**Kick-off: small air cylinder for handling machines**

Our customers build conveyors and small handling machines. They need a compact, round, double-acting air cylinder to push, pull and clamp light loads. We plan 20,000 a year.

**Work**
- Stroke 200 mm, +1.5/0, to suit their fixed stations.
- At 5 bar: at least 220 N pushing and 180 N pulling.
- Their valves and tubing are rated at 10 bar. Match that, and hold 15 bar without yielding.
- Up to 0.7 m/s, set by controls on the machine. Heavy loads meet the machine's own stops; the cylinder stops only its own moving parts.
- Misaligned forks put up to 10 N across the rod tip.
- Two million cycles without oiling, on filtered air, at 0 to 60 °C.

**Room**
- Cylinders sit side by side, so everything but the air fittings stays inside a 38 mm circle.
- At most 0.55 kg, since some ride on moving arms.

**What it meets**
- Front: plates 3 to 5 mm thick with a hole of 22.1 to 22.5 mm, on an M22 x 1.5 thread. Foot plates with the same hole may go on the rear.
- Rear: a clevis 16.1 to 16.5 mm wide with an 8 mm pin. Its cheeks reach 11 mm past the pin.
- Rod: forks and eyes on an M10 x 1.25 male thread, 22 mm long.
- Air: two G1/8 fittings with 14 mm sealing washers; their studs enter up to 7 mm. Both ports face the same way within 10 degrees.

**Money and means**
Works cost should stay below 8 euros. We are a turning and milling shop. Special tooling may cost 25,000 euros in all, with no special-purpose machines. Two people assemble by hand and have no time to line up ports one by one.

## Design

## What the forces ask for

At 5 bar a 20 mm bore pushes with only 157 N. A 25 mm bore gives 0.5 x 491 mm² = 245 N. A 32 mm bore in a tube with a 2.5 mm wall is already 37 mm outside, which leaves no room for a cover shoulder inside the 38 mm circle. So the bore is 25.

The rod follows its M10 thread: 10 mm bar, threaded at full diameter with nothing turned down. It leaves 412 mm² for the return, or 206 N at 5 bar.

The worst axial load is 15 bar on the whole piston, 736 N. The worst side load comes at full stroke, when the rod tip is 242.5 mm ahead of the middle of its bearing: 10 N x 242.5 mm = 2.4 N m.

## Closing the tube inside a 38 mm circle

Tie rods are the obvious way to hold two covers on a tube. Even round a slim 28 mm tube, the nuts of M4 rods sweep a 40 mm circle. Rolling the tube's ends over the covers is slimmer, but it needs a special machine. I screw the covers into the tube instead, with M27 x 1 spigots 8 mm long.

The tube is 30 mm outside, so the threads can be cut inside it. Its thinnest place is the lip of the mouth, 1.05 mm thick at 27.9 mm diameter. At 15 bar the hoop stress there is 1.5 x 27.9 / (2 x 1.05) = 20 MPa, low for aluminium 6063-T6. The same tube in steel would add about 280 g and bring the cylinder to 0.79 kg, so it loses on mass.

## A G1/8 port beside the rod

The port sets the size of the covers. A 14 mm washer needs a flat about 15 mm wide. On a 34 mm cover that flat lies 15.25 mm from the axis. The port is 8.5 mm deep and ends 6.75 mm from the axis. The air room round the rod has a radius of 6.1 mm, so 0.65 mm of floor remains.

On a 31 mm cover the same flat lies 13.6 mm out, and the port would break into the air room. A 12 mm rod with the same air gap would break through as well.

A 2.5 mm drilling joins port and air room. The floor has equal pressure on both sides and only keeps a stud off the rod. The thread is 7.1 mm deep, just enough for the 7 mm studs.

## Ports in line without fitting by hand

A screwed cover stops where its thread and shoulder meet, so the ports could point anywhere. Backing a cover off to line it up could open its shoulder by nearly 1 mm. I time all four M27 threads to their shoulders. Each barrel end is faced and threaded in one chucking, and the second end is located from the first thread. With a 1 mm pitch, 5 degrees is 0.014 mm along the thread. The lathe's start point is corrected on the first set of each lot.

## Carrying the rod

One bush 10 mm long would have to take the 2.4 N m with at least 240 N at its edges. I add a second bearing, a split acetal ring on the piston. At full stroke it is 60.6 mm behind the bush's middle, so it carries 2,425 / 60.6 = 40 N and the bush 50 N. The piston is 35.5 mm long for this. On a 15.5 mm piston the ring would sit 20 mm closer and the bearings would carry 130 N; at a friction of 0.1 that would leave 217 N and 178 N at 5 bar, just short of the brief.

The ring has 0.1 mm of play in the bore. It bears at a tilt of 0.05 / 60.6 = 0.8 mrad, before the rod can cock in its bush at about 5 mrad. The bush is bought, bronze lined with PTFE, and needs no oil.

The rod is C45 bar, bought ground and hard chromed. Treated as a 10 mm strut from tail pin to rod tip, it buckles at π² x 210,000 x 485 / 547² = 3.4 kN, about 4.6 times the 736 N.

## Piston and stops

The rod's end sits in a socket in the aluminium piston, and an M6 x 20 screw draws it home. At 15 bar the return pulls with 619 N, or 31 MPa on the screw's 20.1 mm². An O-ring in the socket shuts the leak path through the piston's centre.

Adjustable air cushions would stop the rod softly. They need a sleeve, a seal and a valve at each end, which the 8 euro limit does not favour. Since the machine stops heavy loads, I use a 3 mm NBR bumper on each side of the piston. Each stands 1 mm proud of the metal lip that keeps it. Four vents let air reach the whole piston face at the start of a stroke.

## Holding the cylinder

The nose is 14 mm long: a 5 mm plate and a 7 mm nut leave 2 mm over. The last 1.5 mm before the shoulder is a plain 22 mm pilot that centres the plate. A standard ISO 8675 nut for this thread is 34 mm across flats and up to 39 mm across corners, too big for the circle. Ours is 29 mm across flats.

The tail carries the same thread for a foot plate. It is milled to 15.95 mm across flats for the clevis, with the pin hole 12 mm from the shoulder, so the cheeks clear by 1 mm.

## Making 20,000 a year

- **Covers:** turned from 6061 bar, milled, tumbled and black anodised. Dies for two castings would take most of the tooling money, and the threads, seal groove and bush seat would still need cutting.
- **Barrel and rod:** cut from tube and bar bought with finished surfaces, so we machine only the ends.
- **Piston and bumper washer:** turned from bar; the washer is free-cutting steel, zinc plated.
- **Mounting nut:** cold formed and tapped, which wants plain faces and no undercut.
- **Bumpers, wear ring and port plugs:** moulded. The bumper's recess and vents open to one side, the wear ring has an even wall, and a key socket cores out the plug.
- **Bought:** seals, O-rings, bush, piston screw, rod nut and rod cap.

## Order of assembly

1. Press the bush into the front cover; fit the rod seal and cover O-ring.
2. Pass the rod through, piston end first. Its end cone opens the seal.
3. Fit the piston with its rings and front bumper, then the washer with the rear bumper, and tighten the screw with threadlocker.
4. Slide the greased barrel over the piston, with a sleeve covering its thread, and screw it to the front cover.
5. Screw on the rear cover with its O-ring. Both cover joints get threadlocker.
6. Add nuts, cap and plugs.

## Check against the brief

- **Stroke 200 +1.5/0:** to be tested. It is 200.5 mm with the bumpers unsqueezed. I estimate 0.3 to 0.5 mm of squeeze at each end, which could use up the whole tolerance at 10 bar. Length tolerances come on top: they must be worked out before release, and the barrel shortened or the bumpers hardened to keep the total inside 1.5 mm.
- **Force at 5 bar:** to be tested. The air gives 245 N and 206 N; an estimated 15 N of seal friction leaves 230 N and 191 N with the load in line. With 10 N across the tip at full stroke the bearings carry 10 + 2 x 2,425 / 60.6 = 90 N, and at a friction of 0.1 they take 9 N more. That leaves 221 N and 182 N, so little to spare on guessed friction that both forces must be measured under the side load.
- **10 bar working, 15 bar proof:** met by calculation. The air load gives 20 MPa in the barrel lip; the cover's clamp, about 4.6 kN at 25 N m, adds 48 MPa, against a yield of about 170 MPa. With the screw's clamp of about 4.2 kN added, the screw sees 4,800 N / 20.1 mm² = 240 MPa, where even class 8.8 yields at 640 MPa, and the piston's seat on the rod sees 4,900 N / 34 mm² = 144 MPa, about half its yield.
- **0.7 m/s:** to be tested, with speed controls fitted. The drillings alone do not hold the rod to that speed. The same test must show that the bumpers stop the moving parts.
- **10 N across the tip:** met for strength, about 25 MPa of bending in the rod, where C45 yields at 340 MPa or more; wear to be tested.
- **Two million cycles, 0 to 60 °C:** to be tested.
- **38 mm circle:** met. The covers are 34 mm, and the shipping plugs reach 18.8 mm from the axis, 0.2 mm inside the limit.
- **Mass:** met, about 0.51 kg of the 0.55 kg allowed.
- **Plates, clevis, rod thread and fittings:** met, though a foot plate on the rear needs a second nut if the nose is mounted as well. The longest stud has only 0.1 mm of thread to spare, so the drawing must give 7.1 mm as the least depth; without its washer it would go deeper and jam before it seats.
- **Ports within 10 degrees:** to be tested; the threads are timed for 5.
- **Works cost and tooling:** not costed. Finished tube and bar, plain bumpers and covers without dies serve both. Before release, parts and labour must be priced against the 8 euros, and all special tools against the 25,000.

One hazard stays open. Without air, only seal friction holds the rod, so a raised load can drop or a clamp let go. The data sheet, still to be written, must say so and tell machine builders to hold the load by other means wherever that could hurt someone. The buyer must be asked whether that is enough or a rod lock is needed.

Two trade-offs remain. Nothing stops the rod from turning. The port thread is shallow, because its floor leaves no more room.

design.py (build123d, millimetres) builds the pieces and their assembly, and ends with product, the parts list, where each made piece names the folder of its shop programs. Its other words: bodies: what moves as one, the first standing still; joins: how the copies of a body hold; joints: a tree, each at 0 in the pose drawn; after: joints that move first; holds_by: the pair that keeps a setting, or hand, or load; loose: taken away before the rest moves; flexible: thin and springy; stops: copies that meet at the end of a range; order: each copy with the way it comes from, and how far; show: about six seconds of the product at work; stands: false if it is held, hung or bolted down; mounted: what a wall, door or bench holds; comes_out: pulls right out; yearly: how many are made in a year; spec: the ratings, loads, sizes and flows of such a product.

FILE: design.py
"""Double-acting round air cylinder, 25 bore x 200 stroke, with a pivot tail.

Every piece is built about its own z axis. The cylinder lies along x, retracted, its rod toward -x.
"""
from math import ceil, cos, pi, radians, tan

from build123d import *


BORE, STROKE = 25, 200
TRAVEL = STROKE + 0.5  # the stroke's tolerance is +1.5/0
WORKING_BAR, TOP_BAR, PROOF_BAR = 5, 10, 15
EDGE = 0.3  # edge break
DRILL_POINT = 140

# Piston rod of ground, hard chromed and polished bar, 10 f8, with the M10 x 1.25 rod thread of ISO 6432
ROD_D, ROD_PLAY = 10, 0.03
ROD_BAR_D = ROD_D - ROD_PLAY
ROD_OUT = 44  # tip ahead of the front shoulder, retracted
ROD_PITCH, ROD_THREAD_L, ROD_TIP_CHAMFER = 1.25, 22, 1
ROD_AF, ROD_FLAT_L, ROD_TURN = 8, 6, 45
ROD_LEAD_D, ROD_LEAD_L = 9.2, 1.2  # cone that opens the rod seal
ROD_TAP_L, ROD_DRILL_L = 14, 17

# Piston
PISTON_D, PISTON_L = 24.4, 35.5  # long, to carry the wear ring well behind the bush
SOCKET_L = 28  # takes the rod's end
RING_GROOVE_D, RING_GROOVE_W, RING_GROOVE_Z = 12.3, 2.1, 4  # in the socket, for the rod O-ring
SEAL_GROOVE_D, SEAL_GROOVE_W, SEAL_GROOVE_Z = 17, 3.2, 3
WEAR_GROOVE_D, WEAR_GROOVE_W, WEAR_GROOVE_Z = 22, 4.2, 29.5
WEAR_D, WEAR_W, WEAR_SPLIT = 24.9, 4, 2  # bears on the bore before the rod can cock in its bush
SCREW_D, SCREW_PITCH, SCREW_L, SCREW_HOLE_D = 6, 1, 20, 6.4  # ISO 4762
SCREW_HEAD_D, SCREW_HEAD_L, SCREW_KEY, SCREW_KEY_L = 10, 6, 5, 3.3

# Bumpers of 85 Shore A, each stretched over a lip onto a hub: one on the piston, one on the washer
HUB_D, HUB_L, LIP_D, LIP_Z = 12, 2, 14.4, 1.2
BUMPER_D, BUMPER_T, BUMPER_BORE, BUMPER_RECESS_D = 23.5, 3, 11.6, 14.8
VENT_R, VENTS = 1, 4  # half-round, let air past a seated bumper

# Both covers
COVER_D, COVER_L = 34, 16
MOUNT_D, MOUNT_PITCH, MOUNT_CHAMFER = 22, 1.5, 1  # M22 x 1.5 of ISO 6432
SPIGOT_D, SPIGOT_PITCH, SPIGOT_L, SPIGOT_CHAMFER = 27, 1, 8, 0.7
NECK_D, NECK_L = 24.8, 2.4  # O-ring groove and thread relief
PORT_D, PORT_PITCH, PORT_CORE_D = 9.73, 0.907, 8.8  # G1/8 of ISO 228
PORT_L, PORT_THREAD_L, FEED_D = 8.5, 7.1, 2.5  # blind and tapped as deep as its floor allows; the drilling meters the air
PORT_Z = COVER_L / 2
SEAT_R = 15.25  # a flat 15 wide along the whole cover, on which the fitting seals
CAVITY_D, CAVITY_CHAMFER = 12.2, 0.5  # air room round the rod and the screw head

# Front cover
NOSE_L = 14
PILOT_L = 1.5  # the thread runs out on a full diameter, which centres the bracket
COVER_AF, COVER_FLAT_L = 30, 8
LAND_D, LAND_L = 10.4, 1.5  # each side of the rod seal
GLAND_D, GLAND_L = 14, 4  # rod seal groove
BUSH_D, BUSH_L, BUSH_WALL, BUSH_GRIP = 12, 10, 0.995, 0.05  # ISO 3547: its bore closes to 10.02 in a seat of H7
GLAND_Z = LAND_L - NOSE_L
BUSH_Z = GLAND_Z + GLAND_L + LAND_L

# Rear cover, with the eye of ISO 6432: 16 wide for a pin of 8
TAIL_L, TAIL_THREAD_L, TAIL_AF = 21, 19, 15.95  # flats 16 +0/-0.1
PIVOT_D, PIVOT_Z = 8, 12
CAVITY_L = 21

# Barrel of drawn, hard anodised and polished cylinder tube, 25 H9
BARREL_D = 30
BARREL_L = TRAVEL + PISTON_L + 2 * (BUMPER_T + SPIGOT_L)  # set by the stroke
MOUTH_D, BARREL_CORE_D = 27.2, SPIGOT_D - SPIGOT_PITCH  # O-ring seat and thread core
MOUTH_LEAD_D, MOUTH_LEAD_L = 27.9, 0.7  # cone that takes the O-ring in
BARREL_THREAD_Z, BARREL_CORE_Z, BARREL_BORE_Z = 9, 10.5, 12  # from each end

# Nuts, cap and plugs
NUT_AF, NUT_L, NUT_COLLAR_L, NUT_CHAMFER, NUT_TURN = 29, 7, 1, 20, 15
ROD_NUT_AF, ROD_NUT_L, ROD_NUT_CHAMFER = 16, 5, 30  # ISO 8675
CAP_D, CAP_L, CAP_CONE_L, CAP_ROUND, CAP_TIP_D = 11.4, 17.5, 2.8, 3, 1.6
CAP_ON, CAP_GRIP = 14, 0.4  # length of rod in the cap, and its squeeze
PLUG_D, PLUG_RIM, PLUG_TOP_D, PLUG_HEAD = 13, 1.2, 7.5, 3.2
PLUG_SOCKET = 5.3  # takes a 5 key of ISO 2936 to its floor
PLUG_L, PLUG_FLOOR, PLUG_FILLET = 5.5, 1.8, 0.5

# Bought rings before they are squeezed: bore and cord, or bore, outside and width
COVER_RING, ROD_RING = (24.5, 1.5), (9.5, 1.5)
PISTON_SEAL, ROD_SEAL = (16.6, 25.8, 2.8), (9.6, 14.3, 3.6)

# Stations along x from the front shoulder, retracted
REAR_X = BARREL_L + 2 * COVER_L
PISTON_X = COVER_L + SPIGOT_L + TRAVEL + BUMPER_T
WASHER_X = PISTON_X + PISTON_L
ROD_L = ROD_OUT + PISTON_X + SOCKET_L
AXIS_Z = COVER_D / 2


def point_length(d):
    """Height of the cone that a drill leaves."""
    return d / 2 / tan(radians(DRILL_POINT / 2))


def half_section(*points):
    """The sketch of a round piece, from (diameter, z) corners."""
    with BuildSketch(Plane.XZ) as section:
        with BuildLine():
            Polyline(*[(d / 2, z) for d, z in points], close=True)
        make_face()
    return section.sketch


def band(inner, outer, z, length):
    """The sketch of a plain ring or groove."""
    return half_section((inner, z), (outer, z), (outer, z + length), (inner, z + length))


def hub(bore):
    """The sketch of the hub and lip that keep a bumper."""
    return half_section((bore, 0), (HUB_D, 0), (HUB_D, LIP_Z), (LIP_D, LIP_Z), (LIP_D, HUB_L), (bore, HUB_L))


def flats(across, z, length):
    """What two spanner flats, facing +y and -y, take away."""
    with BuildPart() as cut:
        with Locations((0, across, z), (0, -across, z)):
            Box(COVER_D, across, length, align=(Align.CENTER, Align.CENTER, Align.MIN))
    return cut.part


def cover_body():
    """Body, spigot and port of either cover: the shoulder is at z = 0, the port faces +x."""
    end = COVER_L + SPIGOT_L
    with BuildPart() as cover:
        Cylinder(COVER_D / 2, COVER_L, align=(Align.CENTER, Align.CENTER, Align.MIN), rotation=(0, 0, 180))
        chamfer(cover.edges().filter_by(GeomType.CIRCLE), EDGE)
        revolve(band(0, NECK_D, COVER_L, NECK_L), Axis.Z)
        revolve(band(0, SPIGOT_D, COVER_L + NECK_L, SPIGOT_L - NECK_L), Axis.Z)
        chamfer(cover.edges().sort_by(Axis.Z)[-1], SPIGOT_CHAMFER)
        mouth = half_section((0, end), (CAVITY_D + 2 * CAVITY_CHAMFER, end), (CAVITY_D, end - CAVITY_CHAMFER), (0, end - CAVITY_CHAMFER))
        revolve(mouth, Axis.Z, mode=Mode.SUBTRACT)
        seat = Plane.YZ.offset(SEAT_R).shift_origin((SEAT_R, 0, PORT_Z))
        split(bisect_by=seat, keep=Keep.BOTTOM)
        with Locations(seat):
            Hole(PORT_D / 2, PORT_THREAD_L)
            Hole(PORT_CORE_D / 2, PORT_L)
            Hole(FEED_D / 2, SEAT_R)
    return cover.part


def make_front_cover():
    seat_end, end = BUSH_Z + BUSH_L, COVER_L + SPIGOT_L
    with BuildPart() as cover:
        add(cover_body())
        revolve(band(0, MOUNT_D, -NOSE_L, NOSE_L), Axis.Z)
        chamfer(cover.edges().sort_by(Axis.Z)[0], MOUNT_CHAMFER)
        bore = half_section(
            (0, -NOSE_L), (LAND_D + 2 * EDGE, -NOSE_L), (LAND_D, EDGE - NOSE_L), (LAND_D, BUSH_Z), (BUSH_D, BUSH_Z),
            (BUSH_D, seat_end), (CAVITY_D, seat_end + EDGE), (CAVITY_D, end), (0, end))
        revolve(bore, Axis.Z, mode=Mode.SUBTRACT)
        revolve(band(0, GLAND_D, GLAND_Z, GLAND_L), Axis.Z, mode=Mode.SUBTRACT)
        add(flats(COVER_AF, 0, COVER_FLAT_L), mode=Mode.SUBTRACT)
    return cover.part


def make_rear_cover():
    """Built like the front cover, with the tail toward -z; it is fitted the other way round."""
    end = COVER_L + SPIGOT_L
    floor = end - CAVITY_L
    with BuildPart() as cover:
        add(cover_body())
        revolve(band(0, MOUNT_D, -TAIL_L, TAIL_L), Axis.Z)
        chamfer(cover.edges().sort_by(Axis.Z)[0], MOUNT_CHAMFER)
        cavity = half_section((0, floor - point_length(CAVITY_D)), (CAVITY_D, floor), (CAVITY_D, end), (0, end))
        revolve(cavity, Axis.Z, mode=Mode.SUBTRACT)
        add(flats(TAIL_AF, -TAIL_L, TAIL_L), mode=Mode.SUBTRACT)
        with Locations(*[Plane((0, side * TAIL_AF / 2, -PIVOT_Z), z_dir=(0, side, 0)) for side in (1, -1)]):
            CounterSinkHole(PIVOT_D / 2, PIVOT_D / 2 + EDGE, TAIL_AF, counter_sink_angle=90)
    return cover.part


def make_barrel():
    with BuildPart() as barrel:
        revolve(band(BORE, BARREL_D, 0, BARREL_L), Axis.Z)
        mouth = half_section(
            (0, 0), (MOUTH_LEAD_D, 0), (MOUTH_D, MOUTH_LEAD_L), (MOUTH_D, NECK_L), (SPIGOT_D, NECK_L),
            (SPIGOT_D, BARREL_THREAD_Z), (BARREL_CORE_D, BARREL_THREAD_Z), (BARREL_CORE_D, BARREL_CORE_Z),
            (BORE, BARREL_BORE_Z), (0, BARREL_BORE_Z))
        end = revolve(mouth, Axis.Z, mode=Mode.PRIVATE)
        add([end, end.mirror(Plane.XY.offset(BARREL_L / 2))], mode=Mode.SUBTRACT)
    return barrel.part


def make_piston_rod():
    core = SCREW_D - SCREW_PITCH
    with BuildPart() as rod:
        outline = half_section(
            (0, 0), (ROD_D - 2 * ROD_TIP_CHAMFER, 0), (ROD_D, ROD_TIP_CHAMFER), (ROD_D, ROD_THREAD_L),
            (ROD_BAR_D, ROD_THREAD_L), (ROD_BAR_D, ROD_L - ROD_LEAD_L), (ROD_LEAD_D, ROD_L), (0, ROD_L))
        revolve(outline, Axis.Z)
        tapped = half_section(
            (0, ROD_L), (SCREW_D, ROD_L), (SCREW_D, ROD_L - ROD_TAP_L), (core, ROD_L - ROD_TAP_L),
            (core, ROD_L - ROD_DRILL_L), (0, ROD_L - ROD_DRILL_L - point_length(core)))
        revolve(tapped, Axis.Z, mode=Mode.SUBTRACT)
        add(flats(ROD_AF, ROD_THREAD_L, ROD_FLAT_L), mode=Mode.SUBTRACT)
    return rod.part


def make_piston():
    with BuildPart() as piston:
        revolve(band(0, PISTON_D, 0, PISTON_L), Axis.Z)
        chamfer(piston.edges().filter_by(GeomType.CIRCLE), EDGE)
        revolve(band(SEAL_GROOVE_D, BORE, SEAL_GROOVE_Z, SEAL_GROOVE_W), Axis.Z, mode=Mode.SUBTRACT)
        revolve(band(WEAR_GROOVE_D, BORE, WEAR_GROOVE_Z, WEAR_GROOVE_W), Axis.Z, mode=Mode.SUBTRACT)
        for d, depth in (ROD_D, SOCKET_L), (SCREW_HOLE_D, PISTON_L):
            revolve(band(0, d, 0, depth), Axis.Z, mode=Mode.SUBTRACT)
        revolve(band(0, RING_GROOVE_D, RING_GROOVE_Z, RING_GROOVE_W), Axis.Z, mode=Mode.SUBTRACT)
        revolve(hub(ROD_D).mirror(Plane.XY), Axis.Z)
    return piston.part


def make_bumper_washer():
    with BuildPart() as washer:
        revolve(hub(SCREW_HOLE_D), Axis.Z)
    return washer.part


def make_bumper():
    with BuildPart() as bumper:
        revolve(band(BUMPER_BORE, BUMPER_D, 0, BUMPER_T), Axis.Z)
        revolve(band(0, BUMPER_RECESS_D, LIP_Z, BUMPER_T), Axis.Z, mode=Mode.SUBTRACT)
        with Locations((0, 0, BUMPER_T)), PolarLocations(BUMPER_D / 2, VENTS):
            Cylinder(VENT_R, BUMPER_D / 2, rotation=(0, 90, 0), mode=Mode.SUBTRACT)
    return bumper.part


def make_wear_ring():
    with BuildPart() as ring:
        revolve(band(WEAR_GROOVE_D, WEAR_D, -WEAR_W / 2, WEAR_W), Axis.Z)
        with Locations((WEAR_D / 2, 0)):
            Box(WEAR_D / 2, WEAR_SPLIT, WEAR_W, mode=Mode.SUBTRACT)
    return ring.part


def hexagon(across, length, angle):
    """A nut's hexagon, its corners chamfered at that angle on both faces."""
    corners = across / cos(radians(30))
    drop = (corners + EDGE - across) / 2 * tan(radians(angle))
    with BuildPart() as nut:
        with BuildSketch():
            RegularPolygon(across / 2, 6, major_radius=False)
        extrude(amount=length)
        cones = half_section((0, 0), (across - EDGE, 0), (corners, drop), (corners, length - drop), (across - EDGE, length), (0, length))
        revolve(cones, Axis.Z, mode=Mode.INTERSECT)
    return nut.part


def make_mounting_nut():
    with BuildPart() as nut:
        add(hexagon(NUT_AF, NUT_L - NUT_COLLAR_L, NUT_CHAMFER))
        revolve(band(0, NUT_AF - EDGE, NUT_L - NUT_COLLAR_L, NUT_COLLAR_L), Axis.Z)
        Hole(MOUNT_D / 2)
    return nut.part


def make_rod_nut():
    with BuildPart() as nut:
        add(hexagon(ROD_NUT_AF, ROD_NUT_L, ROD_NUT_CHAMFER))
        Hole(ROD_D / 2)
    return nut.part


def make_rod_cap():
    """A sleeve with a blunt tip; its mouth is at z = 0."""
    bore = ROD_D - CAP_GRIP
    wall = (CAP_D - bore) / 2
    with BuildPart() as cap:
        for d, length, radius, mode in (CAP_D, CAP_L, CAP_ROUND, Mode.ADD), (bore, CAP_L - wall, CAP_ROUND - wall, Mode.SUBTRACT):
            with BuildSketch(Plane.XZ) as section:
                Polygon((0, 0), (0, -length), (CAP_TIP_D / 2, -length), (d / 2, CAP_CONE_L * d / CAP_D - length), (d / 2, 0), align=None)
                fillet(section.vertices().group_by(Axis.X)[-1].sort_by(Axis.Y)[0], radius)
            revolve(axis=Axis.Z, mode=mode)
    return cap.part


def make_port_plug():
    """A G1/8 shank under a domed head with a key socket; the head bears at z = 0."""
    with BuildPart() as plug:
        revolve(band(0, PORT_D, -PLUG_L, PLUG_L), Axis.Z)
        with BuildSketch(Plane.XZ):
            with BuildLine():
                Polyline((PLUG_TOP_D / 2, PLUG_HEAD), (0, PLUG_HEAD), (0, 0), (PLUG_D / 2, 0), (PLUG_D / 2, PLUG_RIM))
                RadiusArc((PLUG_TOP_D / 2, PLUG_HEAD), (PLUG_D / 2, PLUG_RIM), PLUG_D / 2)
            make_face()
        revolve(axis=Axis.Z)
        with BuildSketch(Plane.XY.offset(PLUG_HEAD)):
            RegularPolygon(PLUG_SOCKET / 2, 6, major_radius=False)
        extrude(amount=PLUG_FLOOR - PLUG_HEAD - PLUG_L, taper=0.7, mode=Mode.SUBTRACT)
        fillet(plug.edges(Select.LAST).filter_by(lambda edge: edge.center().Z < PLUG_HEAD - EDGE), PLUG_FILLET)
        chamfer(plug.faces().sort_by(Axis.Z)[-1].inner_wires()[0].edges(), EDGE)
    return plug.part


def make_guide_bush():
    """Before it is pressed in."""
    outside = BUSH_D + BUSH_GRIP
    with BuildPart() as bush:
        revolve(band(outside - 2 * BUSH_WALL, outside, 0, BUSH_L), Axis.Z)
    return bush.part


def make_piston_screw():
    with BuildPart() as screw:
        revolve(band(0, SCREW_D, -SCREW_L, SCREW_L), Axis.Z)
        revolve(band(0, SCREW_HEAD_D, 0, SCREW_HEAD_L), Axis.Z)
        chamfer([screw.edges().sort_by(Axis.Z)[k] for k in (0, -1)], 2 * EDGE)
        with BuildSketch(Plane.XY.offset(SCREW_HEAD_L)):
            RegularPolygon(SCREW_KEY / 2, 6, major_radius=False)
        extrude(amount=-SCREW_KEY_L, mode=Mode.SUBTRACT)
    return screw.part


def make_o_ring(bore, cord):
    with BuildPart() as ring:
        Torus((bore + cord) / 2, cord / 2)
    return ring.part


def make_piston_seal():
    """Two-way ring: a round bead inside and outside, and a waist that holds grease."""
    bore, outside, width = PISTON_SEAL
    with BuildPart() as seal:
        with BuildSketch(Plane.XZ):
            with Locations(((bore + outside) / 4, 0)):
                SlotOverall((outside - bore) / 2, width)
                with Locations((0, width / 2 + EDGE), (0, -width / 2 - EDGE)):
                    Circle(width / 4, mode=Mode.SUBTRACT)
        revolve(axis=Axis.Z)
    return seal.part


def make_rod_seal():
    """U-ring that opens toward the piston, with a dust lip at its heel."""
    bore, outside, width = ROD_SEAL
    middle = (bore + outside) / 2
    with BuildPart() as seal:
        profile = half_section(
            (ROD_D - EDGE, 0), (GLAND_D, 0), (GLAND_D, width / 2), (outside, width - EDGE), (outside, width), (middle + 1, width),
            (middle, width / 2), (middle - 1, width), (bore, width), (bore, width - EDGE), (LAND_D, width / 3))
        revolve(profile, Axis.Z)
    return seal.part


def on_axis(x, turn=0):
    """Lays a piece along the cylinder, its own x toward the ports' side."""
    return Location(Plane((x, 0, AXIS_Z), x_dir=(0, -1, 0), z_dir=(1, 0, 0))) * Rot(Z=turn)


FLIP = Rot(X=180)
PORT_XS = PORT_Z, REAR_X - PORT_Z

if __name__ == "__main__":
    bumper, cover_ring, plug = make_bumper(), make_o_ring(*COVER_RING), make_port_plug()
    assembly = Compound(children=[
        on_axis(COVER_L) * make_barrel(),  # Barrel-1
        on_axis(0) * make_front_cover(),  # Front cover-1
        on_axis(REAR_X) * FLIP * make_rear_cover(),  # Rear cover-1
        on_axis(COVER_L + NECK_L / 2) * cover_ring,  # Cover O-ring-1
        on_axis(REAR_X - COVER_L - NECK_L / 2) * cover_ring,  # Cover O-ring-2
        on_axis(BUSH_Z) * make_guide_bush(),  # Guide bush-1
        on_axis(GLAND_Z) * make_rod_seal(),  # Rod seal-1
        on_axis(-PILOT_L - NUT_L, NUT_TURN) * make_mounting_nut(),  # Mounting nut-1
        *[Pos(x, -SEAT_R, AXIS_Z) * Rot(X=90) * plug for x in PORT_XS],  # Port plug
        on_axis(-ROD_OUT, ROD_TURN) * make_piston_rod(),  # Piston rod-1
        on_axis(PISTON_X) * make_piston(),  # Piston-1
        on_axis(PISTON_X + RING_GROOVE_Z + RING_GROOVE_W / 2) * make_o_ring(*ROD_RING),  # Rod O-ring-1
        on_axis(PISTON_X + SEAL_GROOVE_Z + SEAL_GROOVE_W / 2) * make_piston_seal(),  # Piston seal-1
        on_axis(PISTON_X + WEAR_GROOVE_Z + WEAR_GROOVE_W / 2) * make_wear_ring(),  # Wear ring-1
        on_axis(PISTON_X) * FLIP * bumper,  # Bumper-1
        on_axis(WASHER_X) * bumper,  # Bumper-2
        on_axis(WASHER_X) * make_bumper_washer(),  # Bumper washer-1
        on_axis(WASHER_X + HUB_L) * make_piston_screw(),  # Piston screw-1
        on_axis(ROD_THREAD_L - ROD_OUT - ROD_NUT_L) * make_rod_nut(),  # Rod nut-1
        on_axis(CAP_ON - ROD_OUT) * make_rod_cap(),  # Rod cap-1
    ])


def thread(male, d, pitch, start, end):
    return {"male": male, "d": d, "pitch": pitch, "from": [0, 0, start], "to": [0, 0, end]}


def at(x, out=0):
    """A point on the axis, or so far out toward the ports."""
    return [x, -out, AXIS_Z]


def push(bar):
    """Newtons on the whole piston."""
    return round(bar / 10 * pi * BORE**2 / 4)


SPIGOT_THREAD = thread(True, SPIGOT_D, SPIGOT_PITCH, COVER_L + NECK_L, COVER_L + SPIGOT_L)
PORT_THREAD = {"male": False, "d": PORT_D, "pitch": PORT_PITCH, "from": [SEAT_R, 0, PORT_Z], "to": [SEAT_R - PORT_THREAD_L, 0, PORT_Z]}
RIM_R = (BUMPER_D + BORE) / 4  # between a bumper and the bore
CAP_OFF = CAP_ON + 2 * ROD_NUT_L
PLUG_OUT = 360 * ceil(PLUG_L / PORT_PITCH + 1)
UNPLUGGED = {"front plug": PLUG_OUT, "rear plug": PLUG_OUT}
FRONT, BACK, PORT_SIDE = [-1, 0, 0], [1, 0, 0], [0, -1, 0]

product = {
    "name": "Mini round pneumatic cylinder 25 x 200",
    "yearly": 20000,
    "pieces": {
        "Barrel": {"folder": "barrel", "material": "aluminium 6063-T6", "finish": "#aeab9f anodised aluminium", "threads": [
            thread(False, SPIGOT_D, SPIGOT_PITCH, NECK_L, BARREL_THREAD_Z),
            thread(False, SPIGOT_D, SPIGOT_PITCH, BARREL_L - NECK_L, BARREL_L - BARREL_THREAD_Z)]},
        "Front cover": {"folder": "front_cover", "material": "aluminium 6061-T6", "finish": "#252b31 anodised aluminium", "threads": [
            SPIGOT_THREAD, PORT_THREAD, thread(True, MOUNT_D, MOUNT_PITCH, -NOSE_L, -PILOT_L)]},
        "Rear cover": {"folder": "rear_cover", "material": "aluminium 6061-T6", "finish": "#252b31 anodised aluminium", "threads": [
            SPIGOT_THREAD, PORT_THREAD, thread(True, MOUNT_D, MOUNT_PITCH, -TAIL_L, TAIL_THREAD_L - TAIL_L)]},
        "Piston rod": {"folder": "piston_rod", "material": "steel C45", "finish": "chrome", "threads": [
            thread(True, ROD_D, ROD_PITCH, 0, ROD_THREAD_L), thread(False, SCREW_D, SCREW_PITCH, ROD_L, ROD_L - ROD_TAP_L)]},
        "Piston": {"folder": "piston", "material": "aluminium 6061-T6", "finish": "aluminium"},
        "Bumper washer": {"folder": "bumper_washer", "material": "free-cutting steel 11SMnPb30", "finish": "zinc steel"},
        "Bumper": {"folder": "bumper", "material": "rubber NBR", "finish": "black rubber"},
        "Wear ring": {"folder": "wear_ring", "material": "acetal (POM)", "finish": "white plastic", "flexible": True},
        "Mounting nut": {"folder": "mounting_nut", "material": "cold-heading steel C10C", "finish": "nickel", "threads": [
            thread(False, MOUNT_D, MOUNT_PITCH, 0, NUT_L)]},
        "Port plug": {"folder": "port_plug", "material": "HDPE", "finish": "black plastic", "threads": [
            thread(True, PORT_D, PORT_PITCH, 0, -PLUG_L)]},
        "Rod nut": {"bought": "thin nut ISO 8675 M10x1.25", "material": "cold-heading steel C10C", "finish": "nickel", "grams": 5, "threads": [
            thread(False, ROD_D, ROD_PITCH, 0, ROD_NUT_L)]},
        "Rod cap": {"bought": "dip-moulded soft PVC thread protector for M10, 17.5 long", "material": "TPE", "finish": "#2c4478 plastic", "grams": 0.6},
        "Piston screw": {"bought": "ISO4762 M6x20"},
        "Cover O-ring": {"bought": "ORING 24.5x1.5", "material": "rubber NBR"},
        "Rod O-ring": {"bought": "ORING 9.5x1.5", "material": "rubber NBR"},
        "Piston seal": {"bought": "two-way pneumatic piston seal 25 x 17 x 2.8 NBR", "material": "rubber NBR", "finish": "black rubber", "grams": 0.8},
        "Rod seal": {"bought": "pneumatic rod seal with dust lip 10 x 14 x 3.6 NBR", "material": "rubber NBR", "finish": "black rubber", "grams": 0.3},
        "Guide bush": {"bought": "self-lubricating wrapped bronze bush ISO 3547 10 x 12 x 10", "material": "phosphor bronze", "finish": "bronze", "grams": 2.8},  # lined with PTFE
    },
    "bodies": {
        "body": ["Barrel-1", "Front cover-1", "Rear cover-1"],
        "rod": ["Piston rod-1", "Piston-1", "Rod O-ring-1", "Piston seal-1", "Wear ring-1", "Bumper-1", "Bumper-2",
                "Bumper washer-1", "Piston screw-1"],
        "cap": ["Rod cap-1"],
        "rod nut": ["Rod nut-1"],
        "mounting nut": ["Mounting nut-1"],
        "front plug": ["Port plug-1"],
        "rear plug": ["Port plug-2"],
    },
    "joins": [
        ["Guide bush-1", "Front cover-1", "press"],
        ["Piston screw-1", "Piston rod-1", "glue"],  # screwed to 5 N m, with threadlocker
        # The covers are screwed to 15 to 25 N m, with threadlocker. All four threads are timed to their shoulders,
        # so that any covers seat on any barrel with their ports in line, within 5 degrees
        ["Front cover-1", "Barrel-1", "glue"],
        ["Rear cover-1", "Barrel-1", "glue"],
    ],
    "joints": [
        {"name": "stroke", "type": "turn-slide", "on": "body", "moves": "rod", "at": at(PISTON_X), "axis": FRONT, "range": {"slide": [0, TRAVEL]},
         "after": UNPLUGGED, "holds_by": ["Piston seal-1", "Barrel-1"]},  # seal friction holds only the bare rod, air holds a load
        {"name": "cap", "type": "slide", "on": "rod", "moves": "cap", "at": at(-ROD_OUT), "axis": FRONT, "range": [0, CAP_OFF], "loose": True},
        {"name": "rod nut", "type": "screw", "on": "rod", "moves": "rod nut", "at": at(-ROD_OUT), "axis": FRONT, "pitch": ROD_PITCH,
         "range": [0, 360 * ROD_THREAD_L / ROD_PITCH], "after": {"cap": CAP_OFF}, "comes_out": True},
        {"name": "mounting nut", "type": "screw", "on": "body", "moves": "mounting nut", "at": at(0), "axis": FRONT, "pitch": MOUNT_PITCH,
         "range": [0, 360 * NOSE_L / MOUNT_PITCH], "comes_out": True},
        *[{"name": name, "type": "screw", "on": "body", "moves": name, "at": at(x, SEAT_R), "axis": PORT_SIDE, "pitch": PORT_PITCH,
           "range": [0, PLUG_OUT], "comes_out": True} for name, x in zip(UNPLUGGED, PORT_XS)],
    ],
    "stops": [
        {"joint": "stroke.slide", "at": 0, "between": ["Bumper-2", "Rear cover-1"]},
        {"joint": "stroke.slide", "at": TRAVEL, "between": ["Bumper-1", "Front cover-1"]},
    ],
    "order": [  # bore, rod and seals are greased; rings are stretched, folded or sprung in; a sleeve covers the barrel's thread
        {"put": ["Front cover-1"]},
        {"put": ["Guide bush-1"], "from": BACK, "travel": 40},
        {"put": ["Rod seal-1"], "from": FRONT, "travel": 10},
        {"put": ["Cover O-ring-1"], "from": BACK, "travel": 12},
        {"put": ["Piston rod-1"], "from": FRONT, "travel": ROD_L},
        {"group": "piston", "steps": [
            {"put": ["Piston-1"]},
            {"put": ["Piston seal-1"], "from": FRONT, "travel": 12},
            {"put": ["Wear ring-1"], "from": BACK, "travel": 12},
            {"put": ["Rod O-ring-1"], "from": FRONT, "travel": 15},
            {"put": ["Bumper-1"], "from": FRONT, "travel": 10}]},
        {"put": ["@piston"], "from": BACK, "travel": 40},
        {"group": "washer", "steps": [{"put": ["Bumper washer-1"]}, {"put": ["Bumper-2"], "from": FRONT, "travel": 10}]},
        {"put": ["@washer"], "from": BACK, "travel": 10},
        {"put": ["Piston screw-1"], "from": BACK, "travel": 25},
        {"put": ["Barrel-1"], "from": BACK, "travel": BARREL_L + 10},
        {"group": "tail", "steps": [{"put": ["Rear cover-1"]}, {"put": ["Cover O-ring-2"], "from": FRONT, "travel": 12}]},
        {"put": ["@tail"], "from": BACK, "travel": 20},
        {"put": ["Mounting nut-1"], "from": FRONT, "travel": 50},
        {"put": ["Rod nut-1"], "from": FRONT, "travel": 30},
        {"put": ["Rod cap-1"], "from": FRONT, "travel": 20},
        {"put": ["Port plug-1", "Port plug-2"], "from": PORT_SIDE, "travel": 12},
    ],
    "show": [
        {"move": UNPLUGGED, "seconds": 1},
        {"move": {"stroke.slide": TRAVEL}, "seconds": 1.5},
        {"move": {"stroke.slide": 0}, "seconds": 1.5},
        {"move": {"stroke.slide": TRAVEL}, "seconds": 1},
        {"move": {"stroke.slide": 0}, "seconds": 1},
    ],
    "stands": False,
    "mounted": ["Front cover-1"],  # in a bracket under the mounting nut, or else on a pin through the tail
    "spec": {
        "size": [ROD_OUT + REAR_X + TAIL_L + CAP_L - CAP_ON, None, None],
        "grams": 510,
        "mates": [
            ["Front cover-1", "mini cylinder 25"],
            ["Rear cover-1", "mini eye 25"],
            ["Piston rod-1", "rod thread M10x1.25"],
            ["Front cover-1", "G1/8 port", at(PORT_XS[0], SEAT_R), PORT_SIDE],
            ["Rear cover-1", "G1/8 port", at(PORT_XS[1], SEAT_R), PORT_SIDE],
        ],
        "work": [{"drive": "stroke.slide", "by": "fluid", "out": "stroke.slide", "travel": TRAVEL, "newtons": push(WORKING_BAR), "rated": push(TOP_BAR)}],
        "loads": [{"in": "Barrel-1", "bar": PROOF_BAR}, {"joint": "stroke.slide", "newtons": push(PROOF_BAR)}],
        "flows": [  # each port to its chamber, with the piston home against that cover
            {"of": "air", "bar": TOP_BAR, "in": at(PORT_XS[0], SEAT_R - 1), "out": at(PISTON_X - TRAVEL - BUMPER_T / 2, RIM_R),
             "open": {**UNPLUGGED, "stroke.slide": TRAVEL}, "bore": 2.5},
            {"of": "air", "bar": TOP_BAR, "in": at(PORT_XS[1], SEAT_R - 1), "out": at(WASHER_X + BUMPER_T / 2, RIM_R),
             "open": UNPLUGGED, "bore": 2.5},
        ],
    },
}
